We make specialist unmanned aircraft and sell them through dealers to hospital groups and laboratories. They want a battery-powered delivery hexacopter with an insulated cargo box, to carry blood and samples between their sites.

1. Carry 5 kg in at least 14 litres of insulated space. Ward staff load it without tools.
2. The cargo must stay locked on in flight, and the aircraft must know that it is locked before it takes off.
3. Hover with full payload for 0.3 h on no more than 2,750 W. Customers already own 44.4 V (12-cell) chargers. Energy is renewed between flights by hand.
4. Aim for 15 kg ready to fly without payload. All-up mass must stay under 25 kg, the limit of our operating class.
5. Work from a landing pad 2.2 m across. For road transport everything but the lifting gear goes into a case of 600 x 750 x 550 mm inside; one person with hex keys makes it ready in ten minutes.
6. After the loss of one motor it must still land under control. A loaded touchdown at 1 m/s must bend nothing.
7. Fly in rain and dust: IP54.
8. Hold position and heading over steel roofs, where a compass misleads. See the pad, its height above it, and what lies ahead and behind. Stay in contact by mobile network and by a direct radio.
9. Dealers repair it with hand tools, and any electronic module must be exchangeable without cutting or unbonding.
10. We need 80 a year, at a build cost of at most €9,000 each and €25,000 for tooling in all.
11. We are a small metal and plastics workshop. We have no carbon lay-up and can't hire for it.

**Design reasoning**

**1. What the rotors must lift.** Without carbon I expect about 17.2 kg empty, so 22.2 kg loaded, or 218 N. That is 36 N a rotor; at the 25 kg limit it is 41 N. With one motor out, the rotor opposite can give little, and four carry the load: 218 / 4 = 55 N each. I size motors and arms for 72 N. Full thrust is then 432 N, about 2 g with payload; without it, the flight controller has to limit thrust to the same 2 g.

**2. Six rotors on a 2.2 m pad.** Six are asked for, and the pad confirms them. Four could be 890 mm across, but a quadcopter can't stay level on three. Eight could be only 580 mm, with less total disc area than six of 707 mm, and two more arms to pay for. I take stock 24-inch (610 mm) propellers on a 650 mm radius: about 40 mm between tips, 1,910 mm overall. Larger ones would lengthen the arms and raise the root moment. Ideal hover power is 6 x 36.4^1.5 / √(2 x 1.225 x 0.292) = 1.56 kW; at 57% overall efficiency that is 2.75 kW.

The motors are 130 KV outrunners, 0.073 N m an ampere: about 1.45 N m at 20 A, 2.2 at 30 A. Hover needs an estimated 1.1 N m, and up to 1.24 at the tail, where the batteries sit. Each rotor leans 3° about its arm. On a radial arm that adds 36.4 x sin 3° x 0.65 = 1.2 N m of yaw, about as much as the drag torque itself.

**3. Arms that come off.** Folded alongside, a pod 86 mm wide on each side of the 518 mm landing gear makes 690 mm against the case's 600. So each arm plugs in: a spigot enters a socket, a dowel sets its angle, an O-ring seals it, a blind-mate connector joins the leads, and an M58 ring nut draws the faces together.

The arm is a 25 x 1 mm tube of 7075 inside a nylon skin that carries no thrust. At the spigot's end it sees 72 x 0.341 = 24.6 N m, which is 56 MPa. Stiffness matters more than strength: I estimate a first mode of 31 to 36 Hz, under the 55 Hz of loaded hover.

Speed controllers sit in the pods on a slotted aluminium floor that cools them. In the hull, three phase leads would have to cross every joint; now two power cores and a CAN pair do.

**4. A frame that holds the arms without carbon.** At its block an arm gives 72 x 0.498 = 35.9 N m. A single 1.5 mm plate, 50 mm wide there, would see 1,900 MPa. Two 1.5 mm decks of 6061, 88 mm apart, turn the moment into 408 N in each deck's plane, or 45 MPa on two 3 mm pins. Milled blocks join them. Each socket is bonded 50 mm deep, which keeps the epoxy at 1.4 MPa in tension.

The nose and side arms are radial. A radial tail arm would start in a battery's mouth, so the tail arms start 415 mm apart on shoulders beside the bays and run 17.5° off the long axis.

**5. Energy changed by hand.** Two 12-cell packs of 11 Ah hold 977 Wh. Two beat one large pack because either may carry the 62 A of hover alone for long enough to land: a pack gives 55 A continuously and 100 A at peak. After a full flight it has 76 Wh left, or 1.7 minutes; its heat and voltage then are to be tested. Each slides into a closed tunnel that keeps rain out of the hull. Cut lower corners stop it going in upside down; a sprung latch holds it.

**6. Cargo that can't leave.** The box hangs by runners in two aluminium channels and slides out at the tail. A hook under the belly would need someone to lift a loaded box up to it; on its rails the box can stay, half drawn out, while it is loaded. One servo throws two steel bolts 11.3 mm into lugs on the box. At 20 N a bolt the crank needs at most 2 x 20 x 0.0113 = 0.45 N m, against 0.6 rated. It ends at dead centre, so the bolts can't drive it back. Hall sensors report box home and bolt thrown.

Inside 10 mm of foam the room is 238 x 191 x 362 mm, 16.5 litres; the mouth is 183 mm high.

**7. Standing, seeing and talking.** Four 16 x 1.5 mm legs splay 19.3° round the box to skids 494 mm apart; a cross tie stops them spreading. Two satellite antennas, 451 mm apart on masts, give heading without a compass. A nose unit on two struts holds a forward camera, a landing camera and a height rangefinder, ahead of the box. A lidar looks aft between the batteries. Modem and radio have whips under the hull.

**8. Electronics within reach.** The flight modules stand on a tray under the roof cover. Eight screws free it, and open the way to power board, converters and servo. Cables run inside arms, masts and strut; a loop in each pod lets its floor down 40 mm. Bonded in, the USB hub of the nose unit and the latch sensors could be exchanged only with a knife. So a printed clamp with two screws holds the hub, and another, under two of the servo's screws, holds both sensors. For the same reason a foam ring, not silicone, seals each satellite antenna.

**Making 80 a year on €25,000 of tools**
- Shell, battery cases and small fittings: PA12 printed from powder. Injection moulds for so many shapes would break the tooling budget. The shell is four panels round a flat ABS belly, so that it nests in the printer.
- Arm skins (480 a year) and cargo box: rotomoulded nylon and polyethylene, since both are hollow and their moulds are simple.
- Decks, tray and floors: laser-cut aluminium. The bulkhead is also bent, so it is 5052.
- Blocks and leg brackets: milled. Sockets, spigots and collars: turned. Rails, struts, legs and spars: sawn stock, drilled in jigs.
- Bought: motors, propellers, controllers, cells, flight modules, sensors, servo.

**Assembly and service**
1. Pin and screw the blocks to the lower deck; add bulkhead, tunnels and upper deck.
2. Bond shell and belly round the frame with elastic polyurethane, because nylon moves on aluminium.
3. Bond the sockets; cone-point screws set their 3° lean.
4. Fit power board, converters, latch and tray, then sensors, masts, rails and landing gear.
5. Build each arm on the bench, plug it in and lock its collar.
6. Close the roof; fit propellers, batteries and box.

**Check against the brief**
1. Payload and space: 16.5 litres against 14, met; rigid loads over 183 mm high won't pass the mouth. Loading takes a pull and a thumb catch, no tools: met. The nylon hanger's strength with 5 kg at 2 g is still to be worked out. Insulation to be tested.
2. Lock and its report: provided; to be tested.
3. Hover: 2,750 W x 0.3 h = 825 of 977 Wh, leaving a thin 16%. To be tested, since the power rests on an assumed 57% efficiency and stands right on the limit; if it proves higher, mass must come off or the propellers grow. 44.4 V: 12 cells, like the chargers, met; a charging lead to the pack's blades isn't in the model yet. Packs change by hand: met.
4. Empty mass: missed, about 17.2 kg against 15, the price of having no carbon. I know of no cheap way to save 2.2 kg; can you accept 17.2? All-up: 22.2 kg by estimate against 25, met.
5. Pad: 1,910 of 2,200 mm, met. Case: 537 x 657 x 476 mm with arms off, in 600 x 750 x 550, met. Ten minutes: to be tested.
6. Motor loss: about 1.7 N m on four motors, over their rating and under their peak, so good only for landing at once; to be tested. First, torque and yaw balance must be worked out for each motor lost, since the aft batteries load the tail more. Touchdown at 1 m/s: deck at up to 230 MPa by estimate, barely under the 240 MPa that 6061-T6 sheet is sure to bear without yielding; before release the deck needs a doubler at the leg brackets, and then to be tested. At 2 m/s I expect bent deck and skids.
7. IP54: to be tested, also on the foam rings under the satellite antennas.
8. Position, sight and contact: equipment provided; to be tested.
9. Repair: missed in part. Tray modules, power board, converters, cameras, USB hub, satellite antennas, speed controllers, servo, latch sensors, arms and packs come out with hand tools. But the electronics inside the packs are bonded in, and a knife must part the silicone round the lidar's block. Shell and sockets are bonded for life: may such damage come back to your workshop, or must they be screwed on? Before release, a foam gasket must replace that silicone, with IP54 tested on it. The joint runs from the tail wall over a step into the roof, and the block's two screws only pull it down, so a flange that squeezes foam all the way round has still to be worked out; the model doesn't have it. Can a pack count as one module, exchanged whole, since opening it would expose a dealer to live cells?
10. Cost: not costed. Printed, rotomoulded and laser-cut pieces are meant to serve it; quotes must still be summed against €9,000 each and €25,000 of tools, and work hours against 80 a year.
11. No carbon work in house: met; only the propellers are carbon, and they are bought.

design.py (build123d, millimetres) builds the pieces and their assembly, and ends with product, the parts list, where each made piece names the folder of its shop programs. Its other words: bodies: what moves as one, the first standing still; joins: how the copies of a body hold; joints: a tree, each at 0 in the pose drawn; after: joints that move first; holds_by: the pair that keeps a setting, or hand, or load; stops: copies that meet at the end of a range; loops: pins that close a linkage; followers: pushed along until they touch; springs: their two ends; cables: drawn only; order: each copy with the way it comes from, and how far; show: about six seconds of the product at work; comes_out: pulls right out; along: threaded on before the wire is fixed; limbs: a latch, tab or flap that bends as part of its piece; carries: the load of its use; yearly: how many are made in a year; spec: the ratings, loads, sizes and flows of such a product; drives: what moves each axis; tools: tool points with their payload; balances: it walks, flies, swims or balances. Part 1 of 4:

FILE: design.py
"""Delivery hexacopter with an insulated cargo box. The batteries go in at the tail (-y); the vision unit is at the nose (+y)."""

import functools
import math

from build123d import *



def both(points):
    """Each point, and its mirror image across x = 0."""
    return [(side * p[0], *p[1:]) for p in points for side in (1, -1)]


def grid(dx, dy, x=0, y=0):
    """The corners of a rectangle about (x, y)."""
    return [(x + i * dx / 2, y + j * dy / 2) for i in (1, -1) for j in (1, -1)]


def ears(module):
    """The two screw holes of a cased module."""
    x, y, _, length, _ = module
    return [(x, y + side * (length / 2 + EAR)) for side in (1, -1)]


# ---- Rotor layout
ROTOR_CIRCLE = 650
ARM_LEN = 391  # collar to motor axis
COLLAR_Z = 336.5
DIHEDRAL = 2.5
CANT = 3  # each rotor leans about its arm, so that its thrust adds to its yaw torque
CW, CCW = -1, 1
# place on the circle, heading of the arm, sense, heading of the blades
ROTORS = [(240, 252.5, CW, 177), (180, 180, CCW, 119), (120, 120, CW, 45), (60, 60, CCW, 139), (0, 0, CW, 73), (300, 287.5, CCW, 17)]
TAIL_ARMS, LONG_ARMS = (0, 5), (1, 2, 3, 4)

# ---- Body skin
WALL = 2
TAIL_Y, TAIL_WALL = -206, 3
BELLY_Z = 278
HULL_HALF = 168
NOSE_SEAM_Y, TAIL_SEAM_Y, FLANK_SEAM_X = 96.5, -142, 126  # the shell is four panels that nest in the printer, round a belly of sheet
# y, half width, belly, eave, crown, eave radius, belly radius
HULL_ROWS = [(TAIL_Y, HULL_HALF, BELLY_Z, 391, 401, 8, 8), (-170, HULL_HALF, BELLY_Z, 391, 409, 12, 8), (-90, HULL_HALF, BELLY_Z, 391, 416, 20, 8),
             (0, HULL_HALF, BELLY_Z, 391, 418, 26, 8), (100, HULL_HALF, BELLY_Z, 390, 415, 28, 8), (158, HULL_HALF, BELLY_Z, 386, 409, 28, 34),
             (196, 140, BELLY_Z, 380, 400, 26, 34), (226, 96, 284, 374, 387, 22, 28), (250, 50, 302, 358, 362, 16, 18)]
# the side arms' stubs: x, half width, bottom, top, corner radius as a share of the half width
STUB_ROWS = [(153, 68, 280.5, 392.5, 0.72), (168, 52, 283, 388, 0.84), (190, 39, 290, 379, 0.92), (215, 34, 299, 371, 0.96), (244, 31, 304.5, 367.5, 0.98)]
SHOULDER_PLAN = [(153, -203), (169, -203), (234, -158), (204, -72), (166, -48), (153, -48)]
SHOULDER_SECTION = [(140, BELLY_Z + 0.4), (178, BELLY_Z + 0.4), (240, 309), (240, 400), (140, 400)]
SHOULDER_TOP = Plane((HULL_HALF, -170, 385), z_dir=(0.24, 0.07, 1))
SHOULDER_R = 5
NECK_D = 64  # round neck under each socket's flange
SKIN_HOLE_D = 41  # the block alone aims the socket; sealant fills the gap under the flange
STUB_BLEND, NECK_BLEND = 14, 6

# ---- Arm skin; s runs outward from the collar
ARM_WALL = 2
ARM_ROWS = [(8, 54, 0), (22, 54, 0), (40, 50, -1), (70, 45, -2), (110, 41.5, -3), (220, 37, -2), (315, 34, -0.5), (336, 35, 0.5), (364, 37, 3)]  # s, diameter, rise
POD_BOTTOM, POD_TOP, POD_WAIST_Z = -19, 27, 6
POD_R, POD_BOTTOM_R, POD_TOP_R, POD_BLEND = 43, 37.5, 39, 12

# ---- Propeller, 24 x 7.2 inch
PROP_Z, HUB_D, HUB_H, PROP_PCD, SHAFT_D = 32, 30, 7, 18, 6
# radius, chord, angle, thickness, sweep
BLADE_ROWS = [(8, 22, 0, 6, 0), (25, 23, 9, 6, 0), (48, 35, 21, 5, 3), (80, 52, 22, 4.6, 7), (115, 55, 18, 4.2, 7), (190, 45, 13, 3.2, 4), (260, 32, 10, 2.2, 2), (292, 25, 9, 1.6, 1), (305, 16, 9, 1, 3)]
HUB_PLATE_D, HUB_PLATE_T = 28, 2

# ---- Holes
CLEAR_M2, CLEAR_M3, CLEAR_M4 = 2.4, 3.4, 4.5
SINK_M3 = 6.72
CAP_HEADS = {2: 3.8, 3: 5.5, 4: 7}
PILOT = 2.3  # for 2.9 tapping screws
INSERT_D = 4
PIN_D, PIN_PLAY, DRAIN_D = 3, 0.1, 2.5  # spring pins, and drains
CLINCH = {3: (4.2, 6.3, 1.5), 4: (5.4, 7.9, 2)}  # shank, body, height

# ---- Roof cover
HATCH_PLAN = [(54, -164), (78, -181), (147, -181), (147, 160), (92, 196)]
HATCH_R, HATCH_FROM_Z, HATCH_GAP = 22, 378, 0.4
LEDGE_W, LEDGE_T, TAPE_W, TAPE_T = 20, 2.5, 4, 1  # rebate and foam tape
ROOF_SCREWS = both([(132, -168), (138, -152), (138, 138), (132, 156)])
ROOF_BOSS_D, ROOF_BOSS_H = 8, 5
ROOF_SCREW_D, ROOF_PLAY = 3, 0.8  # the room round each screw and boss takes up the uneven shrinkage of cover and shell
ROOF_CLIP_YS, ROOF_CLIP_W, ROOF_BARB = (-80, -7, 66), 16, 0.7
ROOF_RIB = (2.5, 8, 25)  # width, depth, reach past the end clips
PRY_NOTCH = (2.5, 12)  # depth and length; a blade lifts the cover here
BELLY_T, BELLY_LAP = 1.5, 5
PAD_Z = BELLY_Z - BELLY_T  # flat seats under the belly
BUNG_D, BUNG_GRIP, BUNG_LEN, BUNG_HEAD_D, TAIL_BUNG_Z = 7, 0.4, 4, 10, 293  # bungs close the ways to the sockets' set screws
BELLY_RIB_YS = (-178, -146, -118, -30, 45)
TAIL_RIBS = [(0, 3), (108, 18)]  # x, width

# ---- Arm joint, along s
COLLAR_D, COLLAR_HALF, COLLAR_THREAD, COLLAR_PITCH = 65, 7, 58, 1.5
FLUTES, FLUTE_D, FLUTE_DEPTH, FLUTE_LEN = 24, 6, 0.7, 7
LOCK_SCREW_S = -3.5
SOCKET_BACK, SOCKET_FLANGE, SOCKET_FACE = -12, -9, 1
FLANGE_BREAK = 0.4  # both rims of a socket's flange, which the hand meets as it turns the collar
SHANK_D, SOCKET_BORE, SOCKET_RELIEF_D = 38, 34, 35.5
SOCKET_RECESS_D, SOCKET_RECESS_S = 50, -4
SOCKET_SEAT_END, SOCKET_LIP_D = -46, 31  # the fitting bore ends at a lip, on which the receptacle stops
BOND_GAP = 0.1  # on the diameter
SPIGOT_TIP, SPIGOT_FLANGE, SPIGOT_BODY_END, SPIGOT_END = -24, 4, 21, 50
SPIGOT_PLAY, SPIGOT_FLANGE_D, SPIGOT_BODY_D, SLEEVE_D, CONNECTOR_D = 0.08, 55, 49.2, 28, 28
SPOOL, SPOOL_HOLE_D, SPOOL_HOLE_R = (8, 15), 8, 19.2  # lightening groove and holes
RING_S, RING_GROOVE_W, RING_GROOVE_D = -17, 2.7, 30.8  # 30 x 2 O-ring
KEY_D, KEY_R, KEY_S, KEY_LEN = 4, 21, -10, 20  # the key finds its hole 1.5 before the contacts meet
KEY_GRIP, KEY_PLAY = 0.03, 0.2
RECEPTACLE_S = SPIGOT_TIP - 2  # 0.5 clear of the plug, so that the collar clamps the flanges
RECEPTACLE_LEN, ARM_PLUG_LEN = 18, 20
ROOT_SCREW_S, ROOT_SCREW_R, ROOT_SCREW_ANGLES = 18, 27.1, (60, 120, 240, 300)
POWER_PINS, SIGNAL_PINS = [(0, 5), (0, -5)], [(7, 2), (7, -2), (-7, 0)]
# the spar stands 1.6 clear of the skin's unmoulded inside, and the arm's first mode lies under the rotors' working speeds
SPAR_D, SPAR_WALL, SPAR_START, SPAR_END = 25, 1, 8, 349
PLUG_IN, PLUG_OUT, PLUG_BORE, PLUG_RELIEF_D, FOAM_GRIP = 28, 26, 12, 19.5, 1.2
# a short pin clocks each bonded joint: s, and the diameter that it is driven into
RECEPTACLE_PIN, PLUG_PIN, ROOT_PIN, TIP_PIN = (-41, SHANK_D), (-8, SOCKET_BORE), (36, SLEEVE_D), (SPAR_END - 11, SPAR_D)
ARM_PIN_LEN, ARM_PIN_SUNK, SPAR_DRAIN_S = 5, 0.3, 12

# ---- Pod, about the motor axis
PLATE_D, PLATE_Z, PLATE_T = 72, 3, 3
PLATE_SCREWS = grid(9, 18, -25.5)
MOTOR_Z = PLATE_Z + PLATE_T
MOTOR_PCD, BELL_D, STATOR_D, SLOTS, POLES = 32, 68, 60, 24, 28  # 6012 outrunner
STACK_Z, STACK_H, COIL_END = 7, 12, 2
BEARING_D, BEARING_W, BEARING_ZS = 15, 5, (1.5, 14.5)  # 696
PHASE_HOLE, PHASE_HOLE_D = (-15, 22), PLUG_BORE
BUSH_LEN, BUSH_FLANGE, BUSH_PITCH, BUSH_GRIP = 6, 2, 3.5, 1
PILLARS, PILLAR_D, PILLAR_LEN, PILLAR_TAP = [(0, 28), (0, -28)], 6, PLATE_Z - POD_BOTTOM, 7.5
# damp and heat move the nylon skin 1.7 either way along the spar, so its slots slide on the pillars' necks
PILLAR_NECK, PILLAR_FLANGE, SKIN_FLOAT = (5.6, ARM_WALL + 0.3), (9, 1.5), 1.8
POD_FLOOR_D, POD_FLOOR_T, POD_MOUTH = 66, 2, (58, 46, 15)
POD_FLOOR_Z = POD_BOTTOM - POD_FLOOR_T
POD_VENT_W, POD_VENTS = 3.5, [(-14.5, 0, 44, 90), (-20, 0, 38, 90), (-25.5, 0, 28, 90), (4, 20.5, 28, 0), (4, -20.5, 28, 0), (25, 11, 9, 90), (25, -11, 9, 90)]  # x, y, length, heading
ESC_SCREWS, ESC_H = [(2, 12), (2, -12)], 13
LEAD_PLUG, PHASE_PLUG = (0, -9.5, ESC_H + 3.2, 14, 6), (2, -20, 8.3, 5.4, 9)  # on the controller: x, y, z, width, height
POD_PLUG_LEN, POD_PLUG_NOSE, POD_PLUG_GRIP = 10, 5, 0.06
LAMP_X, LAMP_THREAD = 21, 8
LAMP_NUT, ESC_NOTCH_X = (10, 3), LAMP_X - 8  # a lock nut, since threadlocker cracks the lamp's polycarbonate

# ---- Frame
DECK_T, DECK_Z, FRAME_H = 1.5, 283, 88
FLOOR_Z = DECK_Z + DECK_T
CEILING_Z = FLOOR_Z + FRAME_H
TOP_Z = CEILING_Z + DECK_T
LOWER_PLAN = [(158, -202), (158, -182), (181, -172), (181, -150), (164, -138), (164, 100), (108, 130), (54, 202)]
UPPER_PLAN = [(48, -166), (48, -190), (154, -190), (162, -173), (194, -165), (189, -146), (158, -128), (158, -36), (161, -30), (161, 30), (158, 36), (158, 112), (60, 162)]
BLOCK_S, TAIL_BLOCK_S, BLOCK_T, BLOCK_HALF, BLOCK_UNDER, BLOCK_ARCH, BLOCK_SCREW_Y = -107, -38, 14, 25, 27, 16, 20.5
TAIL_INNER_Y, TAIL_FOOT_YS, TAIL_HEAD_YS = -36, (-21, -31), (-13, -30)
BLOCK_SCREW_X, BLOCK_PIN_X, BLOCK_PIN_LEN = -2.5, 3.7, 10  # a pin beside each screw aims the block and takes the shear
BLOCK_FILLET, BLOCK_LEAD, BLOCK_TAP_DEPTH = 5.5, 1.2, 10
# a barrel, in one piece with each block, lengthens the bore that takes the arm's moment: outward on the root blocks, inward on the tail blocks
BLOCK_BORE_LEN, BARREL_D, BARREL_FILLET, BARREL_LEAD = 50, 41, 1.5, 0.5
BARREL_STEP_D, BARREL_STEP_H = 46, 2
BARREL_ROOT, BARREL_TIP = BLOCK_T / 2 + BARREL_STEP_H, BLOCK_BORE_LEN - BLOCK_T / 2  # from the block's middle
BOND_MOUTH_D, BOND_MOUTH_LEN = 38.5, 6  # thicker epoxy in the bore's mouth eases the bond's loaded edge
WAIST_HALF, WAIST_END, WAIST_TAPER = 23.5, 15, 1.5  # each block is waisted between its tapped ends, for lightness
SET_SCREW_D, SET_SCREW_LEN, SET_SCREW_TIP = 5, 8, 0.8  # its cone enters a hole in the socket, and so sets the rotor's lean
BULKHEAD_Y, BULKHEAD_HALF, BULKHEAD_FLANGES, BULKHEAD_R = 94, 148, (20, 17), 1.5
BULKHEAD_SCREWS, BULKHEAD_FOOT_SCREWS = both([(68, 104), (122, 104)]), both([(30, 85), (84, 85)])
BULKHEAD_WINDOWS = [(-115, 36), (-60, 52), (0, 40), (60, 52), (115, 36)]  # x, width
BULKHEAD_WINDOW_H = 52
LOWER_WINDOWS = both([(110, -160, 66, 56), (118, 48, 44, 36)]) + [(0, 30, 104, 44), (0, 160, 52, 60), (0, -145, 70, 40)]
UPPER_WINDOWS = both([(106, -140, 66, 62), (109, -70, 60, 56), (130, 62, 26, 44), (44, 126, 14, 18)]) + [(0, 138, 48, 26)]
# the flight modules lift out on a tray, and open the way to the power board, its plugs, the converters and the servo
TRAY_Z = TOP_Z + DECK_T
TRAY_OPENING = [(10, -141), (10, -127), (56, -127), (56, -20), (98, -20), (98, 84), (46, 84), (46, 93.5)]
TRAY_PLAN = [(46, -143), (59, -128), (59, -23), (111, -23), (111, 87), (56, 87), (47, 96)]
TRAY_WINDOWS = [(0, 0, 70, 54), (0, -60, 84, 26), (0, -110, 44, 36), (0, 68, 70, 26), *both([(86, 46, 26, 46)])]
TRAY_SCREWS = both([(105, -14), (105, 5), (105, 81), (38, -134)])
ARM_LEAD, BATTERY_LEAD, AUX_LEAD, LOOM, COAX, PHASE_LEAD, CAMERA_LEAD = 7, 8, 3.5, 3, 1.8, 2.6, 4  # cable diameters
ARM_CORE = 3  # inside an arm: plus, the sheathed CAN pair and minus, side by side
COAX_Z, COAX_CLIPS = TOP_Z + 5, [(-130, 30, 90), *both([(35, 104, 0), (100, -104, 0)]), (0, 116, 0), (78, 116, 0)]  # x, y, heading
LEAD_CLIP, LEAD_Z = (141, 6), 296

# ---- Electronics
BOARD_T, BOARD_R = 1.6, 4
POWER_BOARD, POWER_Y, STANDOFF_H = (150, 80), 30, 8
POWER_HOLES = grid(140, 70) + [(0, 35), (0, -35)]
OUTLETS = [(-64, -21), (-64, 0), (-64, 21), (64, 21), (64, 0), (64, -21)]  # one for each rotor
INLETS, AUX_OUTLETS, STOP_SOCKET, CAN_SOCKET = both([(20, -17)]), both([(20, -35)]), (30, -5), (38, -35)
OUTLET_H, INLET_H, AUX_H, HEADER_H = 16, 21, 11, 7
CARRIER_BOARD, DAMPER_H = (96, 80), 10  # on its four gel dampers the board swings at 24 Hz, half the rotors' slowest hover
CARRIER_HOLES, CONTROLLER_HOLES = grid(86, 70), grid(32, 32)
CARRIER_SOCKETS = {"12 V": (33, -34), "6 V": (-33, -34), "can": (22, -34), "packs": (10, -34), "servo": (-1, -34), "latch": (-12, -34), "panel": (-23, -34),
                   "lidar": (42, -12), "radio": (-42, -12), "receiver": (42, 10), "modem": (-42, 10), "computer": (28, 34)}
CONTROLLER, CONTROLLER_H, CONTROLLER_LIFT = 40, 15, 6
STRIP_WAYS, STRIP_PITCH, STRIP_H = 13, 2, 4.3  # its two-row pin socket
EAR = 4.5
# x, y, width, length, height
COMPUTER, RECEIVER, MODEM, RADIO = (0, 68, 84, 34, 22), (90, 44, 44, 60, 14), (-90, 44, 44, 60, 14), (0, -110, 56, 44, 16)
CONVERTERS = [(42, -80, 24, 44, 14), (-42, -80, 24, 44, 14)]
UPPER_EARS = [hole for module in (COMPUTER, RECEIVER, MODEM, RADIO) for hole in ears(module)]
LOWER_EARS = [hole for module in CONVERTERS for hole in ears(module)]

# ---- Batteries, about the middle of a bay's mouth
BAY_X, BAY_Z, BAY_PLAY, TUNNEL_WALL = 109.5, 329, 0.5, 1.5
PACK_W, PACK_H, PACK_LEN = 93, 83, 175
PACK_KEY, CAP_LIP = 6, 4  # its cut lower corners let a pack in one way up only
TUNNEL_PANEL, BAY_GUIDE, BAY_GUIDE_PLAY = 1, 25, 0.2  # ribs centre the pack before the contacts meet
BAY_HALF, BAY_FLOOR, BAY_ROOF = PACK_W / 2 + BAY_PLAY, FLOOR_Z + TUNNEL_WALL - BAY_Z, PACK_H / 2 + BAY_PLAY
FACE_W, FACE_BOTTOM, FACE_TOP, FACE_T = 106, -46, 57, 8
FACE_SCREWS, GAUGE_Z = grid(81, 74), -26
HANDLE_X, HANDLE_T, HANDLE_PIN, HANDLE_STUD, HANDLE_RIB_YS = 26, 8, (-29, 38), (-12, 12), (-12, -16, -20, -24)
HANDLE_OUTLINE = [(-7, 48), (-35, 46), (-47, 14), (-41, -14), (-23, -40), (-7, -44)]
HANDLE_WINDOW = [(-13, 29), (-31, 29), (-37, 13), (-32, -10), (-20, -26), (-13, -26)]
CELLS, CELLS_Y = (86, 147, 71), 15
FOAM_T, CELL_PAD_W, CELL_PAD_X = 5, 36, 20  # pads above and below hold the cells, and give as they swell
CONTACT_Z, CONTACT, CONTACT_SCREW_X, CONTACT_SEAT_Y = -18, (28, 14), 23, 184
GASKET, GASKET_SEAT = (40, 26), 2.2  # the gasket still seals when the pack lies back on its latch
BLADE_XS, BLADE_Z, PACK_PINS = (-10, -6, -2, 2, 6, 10), -1.5, [(x, 4.5) for x in (-4, 0, 4)]
LATCH_HALF, LATCH_WING, LATCH_FOOT, LATCH_BITE, LATCH_TRAVEL, LATCH_PLAY = 8, 12, 22, 4.5, 5.5, 0.25
LATCH_FRONT, LATCH_NOSE, LATCH_BACK, BUTTON_Z = -5.5, TAIL_WALL + 0.5, 12.5, 56
LATCH_RAMP, HOOD_HALF = 30, LATCH_HALF + 2.2
SPRING_D, SPRING_WIRE, SPRING_Y, SPRING_Z, SPRING_FITTED, SPRING_FREE = 6, 0.6, 2, 2, 24, 31

# ---- Sensor block between the batteries
SENSOR_HALF, SENSOR_NOSE_HALF, SENSOR_FRONT, SENSOR_STEP, SENSOR_BACK, SENSOR_LEDGE, SENSOR_TOP = 48, 39, -216, -194, -172, 377, 409
LENSES, LENS_D = both([(16.5, 350)]), 25
LIDAR_SCREWS = both([(30, 363), (3.5, 363)])
BUTTONS = [(28, -204, SENSOR_LEDGE), (-28, -204, SENSOR_LEDGE), (0, -183, SENSOR_TOP)]  # power, arming, stop
BUTTON_THREAD = 12  # M12 x 0.75
SENSOR_SCREWS = both([(24, -192)])

# ---- Masts and whip antennas
MAST_X, MAST_Z, MAST_LEAN, MAST_LEN = 210, 385, 19, 48
FOOT_D, FOOT_T, DISH_D, DISH_T, GNSS_H = 34, 5, 46, 5, 36
FOOT_SCREWS = [(6.5, 11.5), (6.5, -11.5), (-13, 0)]
DISH_SCREWS = [(18, 0), (-9, 15.5), (-9, -15.5)]
MAST_GASKET = (28, 12)  # a foam ring inside the screws keeps rain out of the mast
COAX_HOLE = 5
AERIAL_SEATS = [(209, -165, 289, 90), (197, 0, 288, 0)]  # x, y, z, heading
WHIP_SWINGS = (50, 6, -6, -6)
SMA_D, SMA_PITCH, SMA_GRIP, SMA_DROP, KNUCKLE_X, WHIP_LEN = 6.35, 0.706, 11, 8, 23, 168  # SMA, 1/4-36
VENT, VENT_Z, VENT_D = (186, -72), 282, 6

# ---- Landing gear
TUBE_D, TUBE_WALL = 16, 1.5
SKID_X, SKID_Z, SKID_LEN = 247, 12, 412
LEG_Y, SPLAY, LEG_START = 85, 19.3, 10
CAP_D, CAP_LEN, CAP_DEPTH, CAP_GRIP = 24, 26, 21, 0.4
TEE_D, TEE_W, TEE_REACH, TEE_PIN_AT, PRINT_PLAY = 22, 24, 32, 21, 0.2
BRACKET_W, BRACKET_REACH, BRACKET_SEAT, BRACKET_PIN_AT, BRACKET_TAIL, BRACKET_TAIL_T = 22, 36, 12, 25, 39, 8.5
BRACKET_SCREW_XS, BRACKET_LEAD = (120, 135), 0.5
LEG_PIN_LEN = 20
BRACKET_SCREW_AT = 31
TIE_D, TIE_WALL, EYE_W, EYE_REACH, EYE_SCREW_X, EYE_SCREW_Z = 8, 1, 12, 30, 15, 6.5

# ---- Cargo box
BOX_HALF, BOX_END, BOX_BOTTOM, BOX_TOP, BOX_R, DOOR_SEAM = 140, 201, 38, 255, 11, -179
SCALLOP_R, SCALLOP_DEPTH, SCALLOP_LEAN = 40, 4.5, 2.5
BOX_WALL, LINER_T = 3, 10
# the box's end turns in as a rim and out again as a neck, which keep its mouth square under load; the door laps the neck with 3 to spare
RIM_R, RIM_W, RIM_NECK, RIM_DRAFT, RIM_BLEND, DOOR_FLANGE = 5, 12, 6, 10, 1.5, 7.5
DOOR_PAD, DOOR_PAD_X, DOOR_PAD_Z, DOOR_PAD_SQUEEZE = (7, 17), 30, 248.2, 2.8  # two foam pads throw the door out past its hook
LINER_HALF, LINER_BOTTOM, LINER_TOP, LINER_LEN = BOX_HALF - BOX_R, BOX_BOTTOM + BOX_WALL, BOX_TOP - BOX_WALL, BOX_END - BOX_WALL - LINER_T - DOOR_SEAM - RIM_R
HINGE_X, HINGE_Y, HINGE_Z, HINGE_R, LEAF_W, KNUCKLE_W, KNUCKLE_FLARE, HINGE_PIN_D = 82, -194.5, 36.5, 4, 14, 30, 12, 3
STRAP_T, LEAF_T, RIVET_HOLE, WASHER_T = 3, 7, 4.1, 0.8
LEAF_RIVET_YS = (-168, -155)
LEAF_RIVETS = both([(HINGE_X, y) for y in LEAF_RIVET_YS])
HANGER_RIVETS = both([(63, y) for y in (-126, -42, 42, 126)])
HANGER_RIB_YS, HANGER_RIB_W = (-116.5, 135), 9
CATCH_HALF, CATCH_T, CATCH_ROOT, CATCH_Z, CATCH_PRESS = 16, 3, -130, 6, 4
HOOK_HALF, HOOK_H, HOOK_PLAY = 10, 4, 0.5
KEEPER_Y, KEEPER_W, KEEPER_L, KEEPER_H = -185, 36, 10, 15.5
KEEPER_SCREWS = both([(14.3, 0)])

# ---- Cargo rails and latch
RAIL_X, RAIL_W, RAIL_H, RAIL_WALL, RAIL_LEN = 86, 16, 18, 2, 280
RAIL_SCREW_YS, ACCESS_D, SPACER_D, RUNNER_PLAY = (-112, 0, 112), 8.5, 8, 0.5
LATCH_Y, CRANK_R, CRANK_SWING = -70, 8, 90
SERVO_L, SERVO_W, SERVO_AXIS, SERVO_UP, SERVO_DOWN, SERVO_EARS, SERVO_EAR_T = 40.4, 20, 10.1, 10, 26.7, 54.5, 2.5
SERVO_HOLES = grid(49.5, 10, SERVO_AXIS - SERVO_L / 2)
HORN_D, HORN_FACE = 22, 16.6
BOLT_Z, BOLT_T, BOLT_TIP, BOLT_TAIL, BOLT_SHANK, YOKE, YOKE_H = 266.9, 3, 46, -28, (3, 11), (-9, 7), 14
BOLT_PLAY, LUG_PLAY = 0.3, 0.8
HOUSING_HALF, HOUSING_L, HOUSING_Z = 30, 44, 266.8
COVER_SCREWS = grid(48, 33)
LUG_X, LUG_T, LUG_HALF = 36, 6, 18
# a finger behind each lug clicks past a nose of the housing, and the two hold the box home with about 30 N
FINGER_T, FINGER_ZS = 3, (265.5, 275.5)
DETENT_Y, DETENT_BITE, DETENT_BEND = -47, 1.7, 3.7
LATCH_SENSORS, LATCH_SENSOR, LATCH_SENSOR_Z = both([(23, sum(BOLT_SHANK) / 2)]), (5, 16), 271  # bolt thrown, box home
SENSOR_CLAMP, SENSOR_SLOT = [(18, 10.7), (18, 3), (28, 3), (28, 18)], 3  # the slots let the sensors' leads out
BOLT_MAGNET, BOX_MAGNET, BOX_MAGNET_Z = (3, 2), (6, 3), 259

# ---- Vision unit at the nose
VISION_Y, VISION_Z, VISION_H, LID_T = 310, 245, 42, 3
VISION_PLAN = [(56, 0), (70, 30), (70, 64), (58, 74)]
LID_SCREWS = both([(20, 5.5), (56, 67)])
STRUT_X, STRUT_W, STRUT_H, STRUT_FROM, STRUT_IN = 41, 20, 10, 140, 28
STRUT_SCREW_YS, STRUT_PIN_Y, SLEEVE_T = (152, 192), 17, 3
CAMERA_LEAD_HOLE, CAMERA_LEAD_HOLE_D = (STRUT_X + 5.2, STRUT_FROM - 16), 10
CAMERA_LEAD_SEAL = Pos(CAMERA_LEAD_HOLE[0], CAMERA_LEAD_HOLE[1] + 2.5, BELLY_Z + WALL / 2) * Rot(32, 0, 0)  # the lead is potted in the belly
NOSE_WEB = [(203, BELLY_Z + 1), (250, BELLY_Z + 1), (250, 335), (243, 335), (203, 290)]  # y, z
CAMERA_Z, CAMERA_D = 20, 22
LOBE_X, LOBE_D, LOBE_H = 44, 20, 6
LID_GASKET_T, LID_GAP, USB_HUB, USB_HUB_Y = 1.5, 1, (32, 8, 32), 16
USB_POST_X, USB_SCREWS = 25, both([(20.6, USB_HUB_Y)])
DOWN_SENSORS, DOWN_LENS_D, DOWN_SCREW_X = both([(38, 49)]), 16, 12
CAMERA_SCREW_X = 15
DOWN_SCREWS = [(x + side * DOWN_SCREW_X, y) for x, y in DOWN_SENSORS for side in (1, -1)]

# ---- M4 screws from under the belly
RAIL_SCREWS = both([(RAIL_X, y) for y in RAIL_SCREW_YS])
STRUT_SCREWS = both([(STRUT_X, y) for y in STRUT_SCREW_YS])
TAIL_LEG_SCREWS, NOSE_LEG_SCREWS = (both([(x, y) for x in BRACKET_SCREW_XS]) for y in (-LEG_Y, LEG_Y))
DECK_NUTS = RAIL_SCREWS + STRUT_SCREWS + TAIL_LEG_SCREWS


# ---- Places

def polar(radius, angle):
    return (radius * math.cos(math.radians(angle)), radius * math.sin(math.radians(angle)))


def whole(half):
    """A symmetric outline from its right half."""
    return [*half, *[(-x, y) for x, y in reversed(half)]]


def spot(place, *point):
    """Where a point of a placed piece lies."""
    return list((place * Pos(*point or (0, 0, 0))).position)


def way(place, *direction):
    """Where a direction of a placed piece points."""
    return list((place * Pos(*direction)).position - place.position)


FLIP = Rot(180, 0, 0)
UP = (Align.CENTER, Align.CENTER, Align.MIN)
DOWN = (Align.CENTER, Align.CENTER, Align.MAX)
SIDES = [Rot(0, 0, 0), Rot(0, 0, 180)]
ROOTS = [Pos(*polar(ROTOR_CIRCLE, at)) * Rot(0, 0, heading) * Pos(-polar(ARM_LEN, DIHEDRAL)[0], 0, 0) for at, heading, _, _ in ROTORS]
RISE = Pos(0, 0, COLLAR_Z) * Rot(0, -DIHEDRAL, 0)
ARMS = [root * RISE * Rot(rotor[2] * CANT, 0, 0) for root, rotor in zip(ROOTS, ROTORS)]
POD = Pos(ARM_LEN, 0, 0) * Rot(0, DIHEDRAL, 0)
PODS = [arm * POD for arm in ARMS]
SPINS = [pod * Rot(0, 0, rotor[3] - rotor[1]) for pod, rotor in zip(PODS, ROTORS)]
ALONG_X, ALONG_Y, AFT = Rot(0, 90, 0), Rot(-90, 0, 0), Rot(90, 0, 0)  # turn a piece's z that way
ROOT_SCREWS = [Pos(ROOT_SCREW_S, 0, 0) * Rot(angle, 0, 0) for angle in ROOT_SCREW_ANGLES]
MOTOR_HOLES = [polar(MOTOR_PCD / 2, 45 + 90 * k) for k in range(4)]
PROP_HOLES = [polar(PROP_PCD / 2, 45 + 90 * k) for k in range(4)]
BLOCKS = [ROOTS[k] * Pos(BLOCK_S, 0, FLOOR_Z) for k in LONG_ARMS]
TAIL_BLOCKS = [ROOTS[k] * Pos(TAIL_BLOCK_S, 0, FLOOR_Z) for k in TAIL_ARMS]
SPOOL_HOLES = [polar(SPOOL_HOLE_R, angle) for angle in range(0, 360, 30) if angle not in ROOT_SCREW_ANGLES]
SOCKET_SEATS = [arm * Pos(TAIL_BLOCK_S if k in TAIL_ARMS else BLOCK_S, 0, 0) for k, arm in enumerate(ARMS)]
BAYS = [Pos(side * BAY_X, TAIL_Y, BAY_Z) for side in (1, -1)]
LEGS = [side * Pos(SKID_X, y, SKID_Z) for side in SIDES for y in (-LEG_Y, LEG_Y)]
LEAN = Rot(0, -SPLAY, 0)
LEG_REACH = (DECK_Z - SKID_Z) / math.cos(math.radians(SPLAY))  # skid axis to the deck, along the leg
LEG_TOP_X = SKID_X - polar(LEG_REACH, SPLAY)[1]
LEG_PINS = (TEE_PIN_AT, LEG_REACH - BRACKET_PIN_AT)
MASTS = [side * Pos(MAST_X, 0, MAST_Z) for side in SIDES]
MAST_TUBE = Pos(0, 0, FOOT_T) * Rot(0, MAST_LEAN, 0)
DISH = Pos(*spot(MAST_TUBE, 0, 0, MAST_LEN))
AERIALS = [Pos(side * x, y, z) * Rot(0, 0, 90 + side * (heading - 90)) for x, y, z, heading in AERIAL_SEATS for side in (1, -1)]
SERVO = Pos(0, LATCH_Y, FLOOR_Z + SERVO_EAR_T) * Rot(0, 0, 90) * FLIP
CRANK_PIN = polar(CRANK_R, 90 + CRANK_SWING / 2)  # on the pad the latch stands open
HORN_HOLES = [polar(CRANK_R, 90 * k) for k in range(4)]
BOLT_TRAVEL = -2 * CRANK_PIN[0]
BOLT_MAGNET_AT = (LATCH_SENSORS[0][0] - BOLT_TRAVEL / 2, LATCH_SENSORS[0][1])
VISION = Pos(0, VISION_Y, VISION_Z)
KEEPER = Pos(0, KEEPER_Y, BOX_TOP)
LATCH = Pos(0, LATCH_Y, 0)


def block_points(x, hand=0, head=False):
    """Two points on a diagonal of a block's foot or head; hand is 1 or -1 for the right or left tail block."""
    first, second = [hand * y for y in (TAIL_HEAD_YS if head else TAIL_FOOT_YS)] if hand else (BLOCK_SCREW_Y, -BLOCK_SCREW_Y)
    return [(x, first), (-x, second)]


def deck_points(x, head=False):
    """The same points of all six blocks, on a deck."""
    return [spot(block, *point, 0)[:2] for block, hand in zip(BLOCKS + TAIL_BLOCKS, (0, 0, 0, 0, -1, 1)) for point in block_points(x, hand, head)]


def under_socket(k, z):
    """Where the axis of a socket's set screw crosses a level."""
    return (*spot(SOCKET_SEATS[k], 0, 0, z - SOCKET_SEATS[k].position.Z)[:2], z)


def pin_seat(pin):
    """The outer end of an arm's pin; z points in."""
    s, d = pin
    return Pos(s, d / 2 - ARM_PIN_SUNK, 0) * AFT


LOWER_HOLES, UPPER_HOLES = deck_points(BLOCK_SCREW_X), deck_points(BLOCK_SCREW_X, head=True)
LOWER_PINS, UPPER_PINS = deck_points(BLOCK_PIN_X), deck_points(BLOCK_PIN_X, head=True)
BUNGS = [under_socket(k, TAIL_BUNG_Z if k in TAIL_ARMS else BELLY_Z) for k in range(6)]


# ---- Features that many pieces share

def slab(x0, x1, y0, y1, z0, z1, mode=Mode.ADD):
    """A block between two corners."""
    with Locations(((x0 + x1) / 2, (y0 + y1) / 2, (z0 + z1) / 2)):
        Box(abs(x1 - x0), abs(y1 - y0), abs(z1 - z0), mode=mode)


def pocket(x0, x1, y0, y1, z0, z1):
    slab(x0, x1, y0, y1, z0, z1, Mode.SUBTRACT)


def bosses(points, d, z0, z1, on=Location(), mode=Mode.ADD):
    """Cylinders from z0 to z1 at points of the plane on."""
    with Locations(*[on * Pos(x, y, (z0 + z1) / 2) for x, y in points]):
        Cylinder(d / 2, abs(z1 - z0), mode=mode)


def holes(points, d, z0, z1, on=Location()):
    bosses(points, d, z0, z1, on, Mode.SUBTRACT)


def lead_in(d, z, on):
    """A 45 degree mouth for a bore, opening upward from z."""
    with Locations(on * Pos(0, 0, z - 1)):
        Cone(d / 2 - 1, d / 2 + 3, 4, align=UP, mode=Mode.SUBTRACT)


def blend(radius):
    """Rounds the corner where the last feature meets the piece in hand."""
    fillet(edges(Select.NEW), radius)


MIDDLE = [(0, 0)]


# ---- Skins

def even(rows, count):
    """Rows at even steps, on curves that pass through the given ones and never overshoot them."""
    rates = [[(v - u) / (b[0] - a[0]) for u, v in zip(a, b)] for a, b in zip(rows, rows[1:])]
    slopes = [rates[0], *([2 * p * q / (p + q) if p * q > 0 else 0 for p, q in zip(a, b)] for a, b in zip(rates, rates[1:])), rates[-1]]
    out = []
    for i in range(count):
        at = rows[0][0] + (rows[-1][0] - rows[0][0]) * i / (count - 1)
        k = max(n for n in range(len(rows) - 1) if rows[n][0] <= at)
        step = rows[k + 1][0] - rows[k][0]
        t = (at - rows[k][0]) / step
        out.append([(1 + 2 * t) * (1 - t) ** 2 * a + t * (1 - t) ** 2 * step * p + t * t * (3 - 2 * t) * b + t * t * (t - 1) * step * q
                    for a, b, p, q in zip(rows[k], rows[k + 1], slopes[k], slopes[k + 1])])
    return out


@functools.cache
def hull(inset=0):
    """The fuselage, or the room that lies inset inside its skin."""
    rows, sections = even(HULL_ROWS, 48), []
    for k, (y, half, belly, eave, crown, eave_r, belly_r) in enumerate(rows):
        before, after = rows[max(k - 1, 0)], rows[min(k + 1, len(rows) - 1)]
        flare, low, edge, top = (inset * math.hypot(1, (after[i] - before[i]) / (after[0] - before[0])) for i in (1, 2, 3, 4))
        half, belly, eave, crown = half - flare, belly + low, eave - edge, crown - top
        x = half - eave_r + inset
        z = crown - (crown - eave) * (x / half) ** 2
        corner, keel = z - 2 * (crown - z) * (half - x) / x, half - belly_r + inset
        ring = whole([(keel, belly), (half, belly), (half, belly + half - keel), (half, corner - half + x), (half, corner), (x, z)])
        with BuildLine(Plane.XZ.offset(-y)) as section:
            for run in (ring[:3], ring[3:6], [ring[5], (0, 2 * crown - z), ring[6]], ring[6:9], ring[9:]):
                Bezier(*run)
            for k in (3, 9, 0):
                Line(ring[k - 1], ring[k])
        sections.append(Face(Wire(section.edges())))
    with BuildPart() as body:
        loft(sections)
        if inset:
            split(bisect_by=Plane.XZ.offset(-TAIL_Y - TAIL_WALL), keep=Keep.BOTTOM)
            split(bisect_by=Plane.XZ.offset(inset - HULL_ROWS[-1][0]), keep=Keep.TOP)
    return body.part


@functools.cache
def stub(inset=0):
    """The fairing that runs from the right flank to the side arm's collar."""
    sections = []
    for x, half, bottom, top, share in even(STUB_ROWS, 9):
        with BuildSketch(Plane.YZ.offset(x)) as section:
            with Locations((0, (bottom + top) / 2)):
                RectangleRounded(2 * (half - inset), top - bottom - 2 * inset, share * (half - inset))
        sections.append(section.sketch)
    with BuildPart() as body:
        loft(sections)
        if inset:
            split(bisect_by=Plane.YZ.offset(STUB_ROWS[-1][0] - inset), keep=Keep.BOTTOM)
    return body.part


@functools.cache
def shoulder(inset=0):
    """The faceted sponson that carries the right tail arm."""
    with BuildPart() as body:
        with BuildSketch():
            Polygon(*SHOULDER_PLAN, align=None)
            if inset:
                offset(amount=-inset, kind=Kind.INTERSECTION)
        extrude(amount=2 * COLLAR_Z)
        with BuildSketch(Plane.XZ):
            Polygon(*SHOULDER_SECTION, align=None)
            if inset:
                offset(amount=-inset, kind=Kind.INTERSECTION)
        extrude(amount=-TAIL_Y, mode=Mode.INTERSECT)
        split(bisect_by=SHOULDER_TOP.offset(-inset), keep=Keep.BOTTOM)
        fillet(body.edges(), SHOULDER_R - inset)
    return body.part


def arm_tube(inset=0):
    sections = []
    for s, d, rise in even(ARM_ROWS, 52):
        with BuildSketch(Plane((s, 0, rise), x_dir=(0, 0, -1), z_dir=(1, 0, 0))) as section:
            Circle(d / 2 - inset)
        sections.append(section.sketch)
    with BuildPart() as body:
        loft(sections)
    return body.part


def pod_cup(inset=0):
    with BuildPart() as body:
        with BuildSketch(Plane.XZ) as section:
            with BuildLine():
                Polyline((POD_TOP_R - inset, POD_TOP), (0, POD_TOP), (0, POD_BOTTOM + inset), (POD_BOTTOM_R - inset, POD_BOTTOM + inset))
                ThreePointArc((POD_BOTTOM_R - inset, POD_BOTTOM + inset), (POD_R - inset, POD_WAIST_Z), (POD_TOP_R - inset, POD_TOP))
            make_face()
            fillet(section.vertices().group_by(Axis.Y)[0].sort_by(Axis.X)[-1], 5 - inset)
        revolve(axis=Axis.Z)
    return body.part


def arm_skin(inset=0):
    """Arm and pod as one solid, or the room that lies inset inside them."""
    with BuildPart() as body:
        add(arm_tube(inset))
        add(POD * pod_cup(inset))
        blend(POD_BLEND + inset)
    return body.part


def blade():
    """One blade along +x; its leading edge is the high one."""
    sections = []
    for radius, chord, angle, thick, sweep in even(BLADE_ROWS, 22):
        with BuildSketch(Plane.YZ.offset(radius)) as section:
            with Locations((-sweep, HUB_H / 2 - sweep * math.tan(math.radians(angle)))):
                Ellipse(chord / 2, thick / 2, rotation=angle)
        sections.append(section.sketch)
    with BuildPart() as body:
        loft(sections)
    return body.part


@functools.cache
def hatch(grow):
    """The roof cover's outline as a prism, grown all round."""
    with BuildPart() as body:
        with BuildSketch(Plane.XY.offset(HATCH_FROM_Z)) as outline:
            Polygon(*whole(HATCH_PLAN), align=None)
            fillet(outline.vertices(), HATCH_R)
            if grow:
                offset(amount=grow)
        extrude(amount=50)
    return body.part


def roof_seat(x, y):
    """Height of a roof screw's seat: 1.2 above the crowned roof."""
    _, half, _, eave, crown, _, _ = min(even(HULL_ROWS, 233), key=lambda row: abs(row[0] - y))
    return round(crown - (crown - eave) * (x / half) ** 2 + 1.2, 1)


def hollow_hull():
    """Cuts the room, the hatch and its rebate from the shell in hand."""
    add(hatch(0) - hull(WALL + TAPE_T), mode=Mode.SUBTRACT)
    add(hatch(-LEDGE_W), mode=Mode.SUBTRACT)
    add(hull(WALL) - hatch(4), mode=Mode.SUBTRACT)
    add(hull(WALL + TAPE_T + LEDGE_T), mode=Mode.SUBTRACT)


def roof_bosses(points):
    for x, y in points:
        top = roof_seat(x, y) - ROOF_BOSS_H
        bosses([(x, y)], 10, top - 9, top)
        holes([(x, y)], ROOF_BOSS_D + ROOF_PLAY, top, top + 8)
        holes([(x, y)], INSERT_D, top - 7.5, top)


def bung_seat(k, skin):
    """A boss inside the skin, on the way to a socket's set screw."""
    x, y, z = BUNGS[k]
    add(Solid.make_cylinder(BUNG_HEAD_D / 2 + WALL, z + BUNG_LEN - PAD_Z, Plane((x, y, PAD_Z))) & skin)
    holes([(x, y)], BUNG_D, PAD_Z, z + BUNG_LEN)
    if z > BELLY_Z:
        holes([(x, y)], BUNG_HEAD_D + 0.5, PAD_Z, z)


# ---- Body shell

@functools.cache
def half_shell():
    """The right half aft of the nose; flank and tail are cut from it."""
    with BuildPart() as shell:
        add(hull())
        slab(0, 300, TAIL_Y - 1, NOSE_SEAM_Y, 0, 500, Mode.INTERSECT)
        add(stub())
        blend(STUB_BLEND)
        bosses([(MAST_X, 0)], FOOT_D, COLLAR_Z + 15, MAST_Z)
        blend(NECK_BLEND)
        add(shoulder())
        for arm, neck in ((ARMS[4], 5), (ARMS[5], 14)):
            bosses(MIDDLE, NECK_D, SOCKET_BACK - neck, SOCKET_BACK, arm * ALONG_X)
        hollow_hull()
        add(stub(WALL), mode=Mode.SUBTRACT)
        add(shoulder(WALL), mode=Mode.SUBTRACT)
        # the tail collar lies in a shallow dish of the slanted shoulder
        with BuildSketch(Plane(ARMS[5] * ALONG_X).offset(SOCKET_BACK - WALL)):
            Circle(COLLAR_D / 2 + 1 + WALL)
        add(extrude(amount=15, mode=Mode.PRIVATE) & shoulder(WALL / 2))
        holes(MIDDLE, COLLAR_D + 2, SOCKET_BACK, COLLAR_HALF, ARMS[5] * ALONG_X)
        for k in (4, 5):
            holes(MIDDLE, SKIN_HOLE_D, SOCKET_BACK - 18, 0, ARMS[k] * ALONG_X)
        bung_seat(4, hull(WALL / 2))
        bung_seat(5, shoulder(WALL / 2))
        roof_bosses([(x, y) for x, y in ROOF_SCREWS if x > 0 > y])
        holes([(MAST_X + x, y) for x, y in FOOT_SCREWS], PILOT, MAST_Z - 9, MAST_Z)
        holes([(MAST_X - 5, 0)], 10, COLLAR_Z + 20, MAST_Z)
        for x, y, z, _ in AERIAL_SEATS:
            bosses([(x, y)], 15, z, z + SMA_GRIP)
            holes([(x, y)], SMA_D + PRINT_PLAY, z, z + SMA_GRIP)
        bosses([VENT], 12, VENT_Z, VENT_Z + 7)
        holes([VENT], 12.5, VENT_Z - 6, VENT_Z)
        holes([VENT], VENT_D + BOND_GAP, VENT_Z, VENT_Z + 7)
        # battery mouth, and the notch for the sensor block
        extrude(BAYS[0] * bay_section(), amount=TAIL_WALL + 1, both=True, mode=Mode.SUBTRACT)
        with BuildSketch(Plane.YZ.offset(BAY_X)):  # the lintel's lead-in for the latch
            with Locations((TAIL_Y + TAIL_WALL / 2, BAY_Z + BAY_ROOF)):
                Polygon((0, 0), polar(TAIL_WALL, 180 - LATCH_RAMP), (-TAIL_WALL, -1), align=None)
        extrude(amount=LATCH_HALF + 1, both=True, mode=Mode.SUBTRACT)
        pocket(-1, SENSOR_HALF + PRINT_PLAY, TAIL_Y - 1, SENSOR_BACK + PRINT_PLAY, FLOOR_Z - PRINT_PLAY, 430)
        # ribs, ledge and pads that are bonded to the decks
        for y in BELLY_RIB_YS:
            slab(0, HULL_HALF - 5, y - 2, y + 2, BELLY_Z + 1.5, DECK_Z)
        add(Solid.make_box(20, 30, WALL, Plane((152, 66, CEILING_Z - WALL))) & hull(WALL / 2))
        for x, width in TAIL_RIBS:
            slab(x, x + width, TAIL_Y + 1, BELLY_RIB_YS[1], BELLY_Z + 1.5, DECK_Z)
        bosses(SENSOR_SCREWS[:1], 14, PAD_Z, DECK_Z)
        holes(SENSOR_SCREWS[:1], CLEAR_M3, PAD_Z, DECK_Z)
        for y in (-LEG_Y, LEG_Y):
            pocket(LEG_TOP_X - BRACKET_TAIL, HULL_HALF - 2.2, y - BRACKET_W / 2 - 0.5, y + BRACKET_W / 2 + 0.5, PAD_Z, DECK_Z + 0.5)
    return shell.part


@functools.cache
def make_shell_right():
    with BuildPart() as shell:
        add(half_shell())
        split(bisect_by=Plane.YZ.offset(FLANK_SEAM_X))
    return shell.part

def make_shell_tail():
    with BuildPart() as shell:
        add(half_shell())
        split(bisect_by=Plane.YZ.offset(FLANK_SEAM_X), keep=Keep.BOTTOM)
        split(bisect_by=Plane.XZ.offset(-TAIL_SEAM_Y))
        # a cheek stiffens the post beside each bay and closes the step of the sensor block
        add(Solid.make_box(4, 14, SENSOR_TOP - FLOOR_Z, Plane((SENSOR_HALF + PRINT_PLAY, TAIL_Y + 1, FLOOR_Z))) & Pos(0, 0, -WALL / 2) * hull())
        for side in (1, -1):  # webbed straps, bonded to the upper deck, take a pull on the latch off the lintel
            slab(BAY_X + side * (HOOD_HALF + 0.3), BAY_X + side * (HOOD_HALF + 6), TAIL_Y + 1, TAIL_Y + 32, TOP_Z, TOP_Z + TAIL_WALL)
            web = Solid.make_box(WALL, 30, 30, Plane((BAY_X + side * (HOOD_HALF + 3) - WALL / 2, TAIL_Y + 1, TOP_Z + 1)))
            add([(web & hull(WALL / 2)) - hatch(1), web & hull(WALL + TAPE_T + 1)])
        mirror(about=Plane.YZ)
    return shell.part


def make_belly_panel():
    half, aft, fore = FLANK_SEAM_X + BELLY_LAP, TAIL_SEAM_Y - BELLY_LAP, NOSE_SEAM_Y + BELLY_LAP
    with BuildPart() as panel:
        with BuildSketch():
            with Locations((0, (aft + fore) / 2)):
                RectangleRounded(2 * half, fore - aft, 3)
            with Locations(*grid(2 * LEG_TOP_X, 2 * LEG_Y)):
                RectangleRounded(2 * BRACKET_TAIL + 1.6, BRACKET_W + 1.6, 1, mode=Mode.SUBTRACT)
            with Locations((0, LATCH_Y - HOUSING_L / 4)):
                RectangleRounded(2 * HOUSING_HALF + 1.6, 1.5 * HOUSING_L + 1.6, 1, mode=Mode.SUBTRACT)
        extrude(amount=BELLY_T)
        holes(RAIL_SCREWS[:4], SPACER_D + 0.5, 0, BELLY_T)
    return panel.part


def make_shell_left():
    with BuildPart() as shell:
        mirror(make_shell_right(), about=Plane.YZ)
    return shell.part


def make_shell_nose():
    with BuildPart() as shell:
        add(hull())
        split(bisect_by=Plane.XZ.offset(-NOSE_SEAM_Y), keep=Keep.BOTTOM)
        for k in (2, 3):
            bosses(MIDDLE, NECK_D, SOCKET_BACK - 25, SOCKET_BACK, ARMS[k] * ALONG_X)
            blend(NECK_BLEND)
        hollow_hull()
        for k in (2, 3):
            holes(MIDDLE, SKIN_HOLE_D, SOCKET_BACK - 18, 0, ARMS[k] * ALONG_X)
        roof_bosses([(x, y) for x, y in ROOF_SCREWS if y > 0])
        # seats of the rails, struts and bungs, and the camera lead's hole
        for side in (1, -1):
            slab(side * (RAIL_X - RAIL_W / 2), side * (RAIL_X + RAIL_W / 2), NOSE_SEAM_Y + BELLY_LAP + PRINT_PLAY, RAIL_SCREW_YS[-1] + RAIL_W, PAD_Z, BELLY_Z + 1)
            slab(side * (STRUT_X - STRUT_W / 2), side * (STRUT_X + STRUT_W / 2), STRUT_FROM, STRUT_SCREW_YS[1] + 9, PAD_Z, BELLY_Z + 1)
            # a thick pad and a web lead a knock on the vision unit into the nose
            slab(side * (STRUT_X - STRUT_W / 2), side * (STRUT_X + STRUT_W / 2), STRUT_SCREW_YS[1], NOSE_WEB[0][0] + 8, BELLY_Z + 1.8, DECK_Z)
            with BuildSketch(Plane.YZ.offset(side * STRUT_X)):
                Polygon(*NOSE_WEB, align=None)
            add(extrude(amount=WALL / 2, both=True, mode=Mode.PRIVATE) & hull(WALL / 2))
        bosses(STRUT_SCREWS, 14, PAD_Z, DECK_Z)
        holes(STRUT_SCREWS, CLEAR_M4, PAD_Z, DECK_Z)
        holes(RAIL_SCREWS[4:], SPACER_D + 0.5, PAD_Z, DECK_Z)
        for k in (2, 3):
            bung_seat(k, hull(WALL / 2))
        holes(MIDDLE, CAMERA_LEAD + 0.6, -4, 4, CAMERA_LEAD_SEAL)
    return shell.part


def roof_clip(y):
    """A tab whose barb snaps under the right ledge and keeps the tape squeezed between the screws; the flank springs aside for it, and its 45 degree back lets it go again."""
    room, x = hull(WALL + TAPE_T + LEDGE_T), HATCH_PLAN[2][0] - LEDGE_W
    fore, aft = (max((hit for hit, _ in room.find_intersection_points(Axis((x, y + side * ROOF_CLIP_W / 2, 0), (0, 0, 1)))), key=lambda hit: hit.Z) for side in (1, -1))
    with BuildPart() as clip:
        with BuildSketch(Plane(fore, x_dir=(1, 0, 0), z_dir=aft - fore)):
            Polygon((-6, 5.8), (-2.5, -4), (-0.8, -4), (ROOF_BARB, -1.4), (ROOF_BARB, -ROOF_BARB - PRINT_PLAY), (-PRINT_PLAY, 0), (-PRINT_PLAY, 4.8), align=None)
        extrude(amount=ROOF_CLIP_W)
    return clip.part


def roof_rib():
    """Runs under the cover just inside the right ledge, past the clips at both ends."""
    x, (width, depth, reach) = HATCH_PLAN[2][0] - LEDGE_W - 0.5, ROOF_RIB
    with BuildPart() as rib:
        slab(x - width, x, ROOF_CLIP_YS[0] - reach, ROOF_CLIP_YS[-1] + reach, HATCH_FROM_Z, HATCH_FROM_Z + 50)
        add(hull(WALL / 2), mode=Mode.INTERSECT)
        add(Pos(0, 0, -depth) * hull(WALL), mode=Mode.SUBTRACT)
    return rib.part


def make_roof_cover():
    with BuildPart() as cover:
        add(hatch(-HATCH_GAP) & hull())
        add(hull(WALL), mode=Mode.SUBTRACT)
        for x, y in ROOF_SCREWS:
            bosses([(x, y)], ROOF_BOSS_D, roof_seat(x, y) - ROOF_BOSS_H, roof_seat(x, y))
        holes(ROOF_SCREWS, ROOF_SCREW_D + ROOF_PLAY, HATCH_FROM_Z, HATCH_FROM_Z + 50)
        with Locations(*both([(HATCH_PLAN[2][0], ROOF_CLIP_YS[0], HATCH_FROM_Z)])):
            Box(2 * PRY_NOTCH[0], PRY_NOTCH[1], 50, align=UP, mode=Mode.SUBTRACT)
        clips = [roof_rib(), *[roof_clip(y) for y in ROOF_CLIP_YS]]
        add(clips)
        mirror(clips, about=Plane.YZ)
    return cover.part


def make_roof_tape():
    with BuildPart() as tape:
        add((hatch(TAPE_W + 0.3 - LEDGE_W) - hatch(0.3 - LEDGE_W)) & hull(WALL))
        add(hull(WALL + TAPE_T), mode=Mode.SUBTRACT)
    return tape.part


# ---- Frame

def make_lower_deck():
    with BuildPart() as deck:
        with BuildSketch() as outline:
            Polygon(*whole(LOWER_PLAN), align=None)
            fillet(outline.vertices(), 4)
            for x, y, width, length in LOWER_WINDOWS:
                with Locations((x, y)):
                    RectangleRounded(width, length, 8, mode=Mode.SUBTRACT)
            with Locations((0, LATCH_Y + SERVO_AXIS - SERVO_L / 2)):
                RectangleRounded(SERVO_W + 0.6, SERVO_L + 0.6, 1, mode=Mode.SUBTRACT)
        extrude(amount=DECK_T)
        holes([CAMERA_LEAD_HOLE], CAMERA_LEAD_HOLE_D, 0, DECK_T)
        holes(LOWER_HOLES + NOSE_LEG_SCREWS + BULKHEAD_FOOT_SCREWS, CLEAR_M4, 0, DECK_T)
        holes(LOWER_PINS, PIN_D + PIN_PLAY, 0, DECK_T)
        holes(LATCH_SENSORS, LATCH_SENSOR[0] + 1, 0, DECK_T, LATCH)
        holes(DECK_NUTS, CLINCH[4][0], 0, DECK_T)
        holes([(x, POWER_Y + y) for x, y in POWER_HOLES] + LOWER_EARS, CLINCH[3][0], 0, DECK_T)
        holes([spot(SERVO, x, y, 0)[:2] for x, y in SERVO_HOLES] + SENSOR_SCREWS, CLEAR_M3, 0, DECK_T)
        holes([under_socket(k, DECK_Z)[:2] for k in LONG_ARMS], BUNG_D, 0, DECK_T)
    return deck.part


def make_upper_deck():
    with BuildPart() as deck:
        with BuildSketch() as outline:
            Polygon(*whole(UPPER_PLAN), align=None)
            Polygon(*whole(TRAY_OPENING), align=None, mode=Mode.SUBTRACT)
            fillet(outline.vertices(), 4)
            for x, y, width, length in UPPER_WINDOWS:
                with Locations((x, y)):
                    RectangleRounded(width, length, 6, mode=Mode.SUBTRACT)
        extrude(amount=DECK_T)
        holes(UPPER_HOLES + BULKHEAD_SCREWS, CLEAR_M4, 0, DECK_T)
        holes(UPPER_PINS, PIN_D + PIN_PLAY, 0, DECK_T)
        holes(TRAY_SCREWS, CLINCH[3][0], 0, DECK_T)
    return deck.part


def make_avionics_tray():
    with BuildPart() as tray:
        with BuildSketch() as outline:
            Polygon(*whole(TRAY_PLAN), align=None)
            fillet(outline.vertices(), 4)
            for x, y, width, length in TRAY_WINDOWS:
                with Locations((x, y)):
                    RectangleRounded(width, length, 6, mode=Mode.SUBTRACT)
        extrude(amount=DECK_T)
        holes(TRAY_SCREWS, CLEAR_M3, 0, DECK_T)
        holes(CARRIER_HOLES + UPPER_EARS, CLINCH[3][0], 0, DECK_T)
    return tray.part


def cable_clip(d, height):
    """Two fingers on a foot; a cable along x snaps in between them."""
    with BuildPart() as clip:
        with BuildSketch(Plane.YZ):
            Rectangle(d + 2.6, height + d / 2 + 1.5, align=UP[1:])
            with Locations((0, height)):
                Circle(d / 2 + 0.2, mode=Mode.SUBTRACT)
            Polygon(*whole([(0.42 * d, height / 3), (0.42 * d, height + d / 2), (d / 2 + 0.4, height + d / 2 + 1.5)]), align=None, mode=Mode.SUBTRACT)
        extrude(amount=3, both=True)
        Box(12, d + 8, WALL, align=UP)
    return clip.part


def make_coax_clip():
    return cable_clip(COAX, COAX_Z - TOP_Z)


def make_lead_clip():
    return cable_clip(ARM_LEAD, LEAD_Z - FLOOR_Z)


def make_bulkhead():
    """A Z section between the decks, over the front legs; its origin is under the web's tail face."""
    foot, head = BULKHEAD_FLANGES
    with BuildPart() as web:
        with BuildSketch(Plane.YZ) as section:
            Polygon((-foot, 0), (DECK_T, 0), (DECK_T, FRAME_H - DECK_T), (head, FRAME_H - DECK_T), (head, FRAME_H), (0, FRAME_H), (0, DECK_T), (-foot, DECK_T), align=None)
            for corner, radius in (((0, DECK_T), BULKHEAD_R), ((DECK_T, FRAME_H - DECK_T), BULKHEAD_R), ((DECK_T, 0), BULKHEAD_R + DECK_T), ((0, FRAME_H), BULKHEAD_R + DECK_T)):
                fillet(section.vertices().sort_by_distance(corner)[0], radius)
        extrude(amount=BULKHEAD_HALF, both=True)
        with BuildSketch(Plane.XZ):
            for x, width in BULKHEAD_WINDOWS:
                with Locations((x, FRAME_H / 2)):
                    RectangleRounded(width, BULKHEAD_WINDOW_H, 12)
        extrude(amount=-DECK_T, mode=Mode.SUBTRACT)
        holes([(x, y - BULKHEAD_Y) for x, y in NOSE_LEG_SCREWS + BULKHEAD_FOOT_SCREWS], CLINCH[4][0], 0, DECK_T)
        holes([(x, y - BULKHEAD_Y) for x, y in BULKHEAD_SCREWS], CLINCH[4][0], FRAME_H - DECK_T, FRAME_H)
    return web.part


def bore_height(s):
    """The arm's axis above the lower deck."""
    return COLLAR_Z - FLOOR_Z + s * math.tan(math.radians(DIHEDRAL))


def waist(y):
    """The corners of the waist in a block's side at y, from foot to head."""
    inner, run = math.copysign(WAIST_HALF, y), WAIST_END + WAIST_TAPER * (abs(y) - WAIST_HALF)
    return [(y, WAIST_END, 1), (inner, run, BLOCK_FILLET), (inner, FRAME_H - run, BLOCK_FILLET), (y, FRAME_H - WAIST_END, 1)]


def block_outline(hand=0):
    """A root block's profile in y and z."""
    if hand:
        z = round(bore_height(TAIL_BLOCK_S))
        corners = [(TAIL_INNER_Y, 0, 1), (-BLOCK_ARCH, 0, 1), (-BLOCK_ARCH, z - BLOCK_UNDER, BLOCK_FILLET), (BLOCK_HALF - 1, z - BLOCK_UNDER, 19),
                   (BLOCK_HALF - 1, z + 16, 16), (TAIL_HEAD_YS[0] + 6, FRAME_H, 1), (TAIL_INNER_Y, FRAME_H, 1), *reversed(waist(TAIL_INNER_Y))]
        corners = [(hand * y, height, radius) for y, height, radius in corners]
    else:
        z = round(bore_height(BLOCK_S))
        half = [(BLOCK_ARCH, z - BLOCK_UNDER, BLOCK_FILLET), (BLOCK_ARCH, 0, 1), (BLOCK_HALF, 0, 1), *waist(BLOCK_HALF),
                (BLOCK_HALF, FRAME_H, 1), (BLOCK_ARCH, FRAME_H, 1), (BLOCK_ARCH, z + BLOCK_HALF - 1, BLOCK_FILLET)]
        corners = half + [(-y, height, radius) for y, height, radius in reversed(half)]
    with BuildSketch(Plane.YZ) as outline:
        Polygon(*[corner[:2] for corner in corners], align=None)
        for y, height, radius in corners:
            fillet(outline.vertices().sort_by_distance((y, height))[0], radius)
    return outline.sketch


def block_seat(sense, hand=0):
    """The bore's axis at the middle of a block's plate, rolled as its arm is; the set screw comes up z."""
    s = TAIL_BLOCK_S if hand else BLOCK_S
    return Pos(-s, 0, -FLOOR_Z) * RISE * Rot(sense * CANT, 0, 0) * Pos(s, 0, 0)
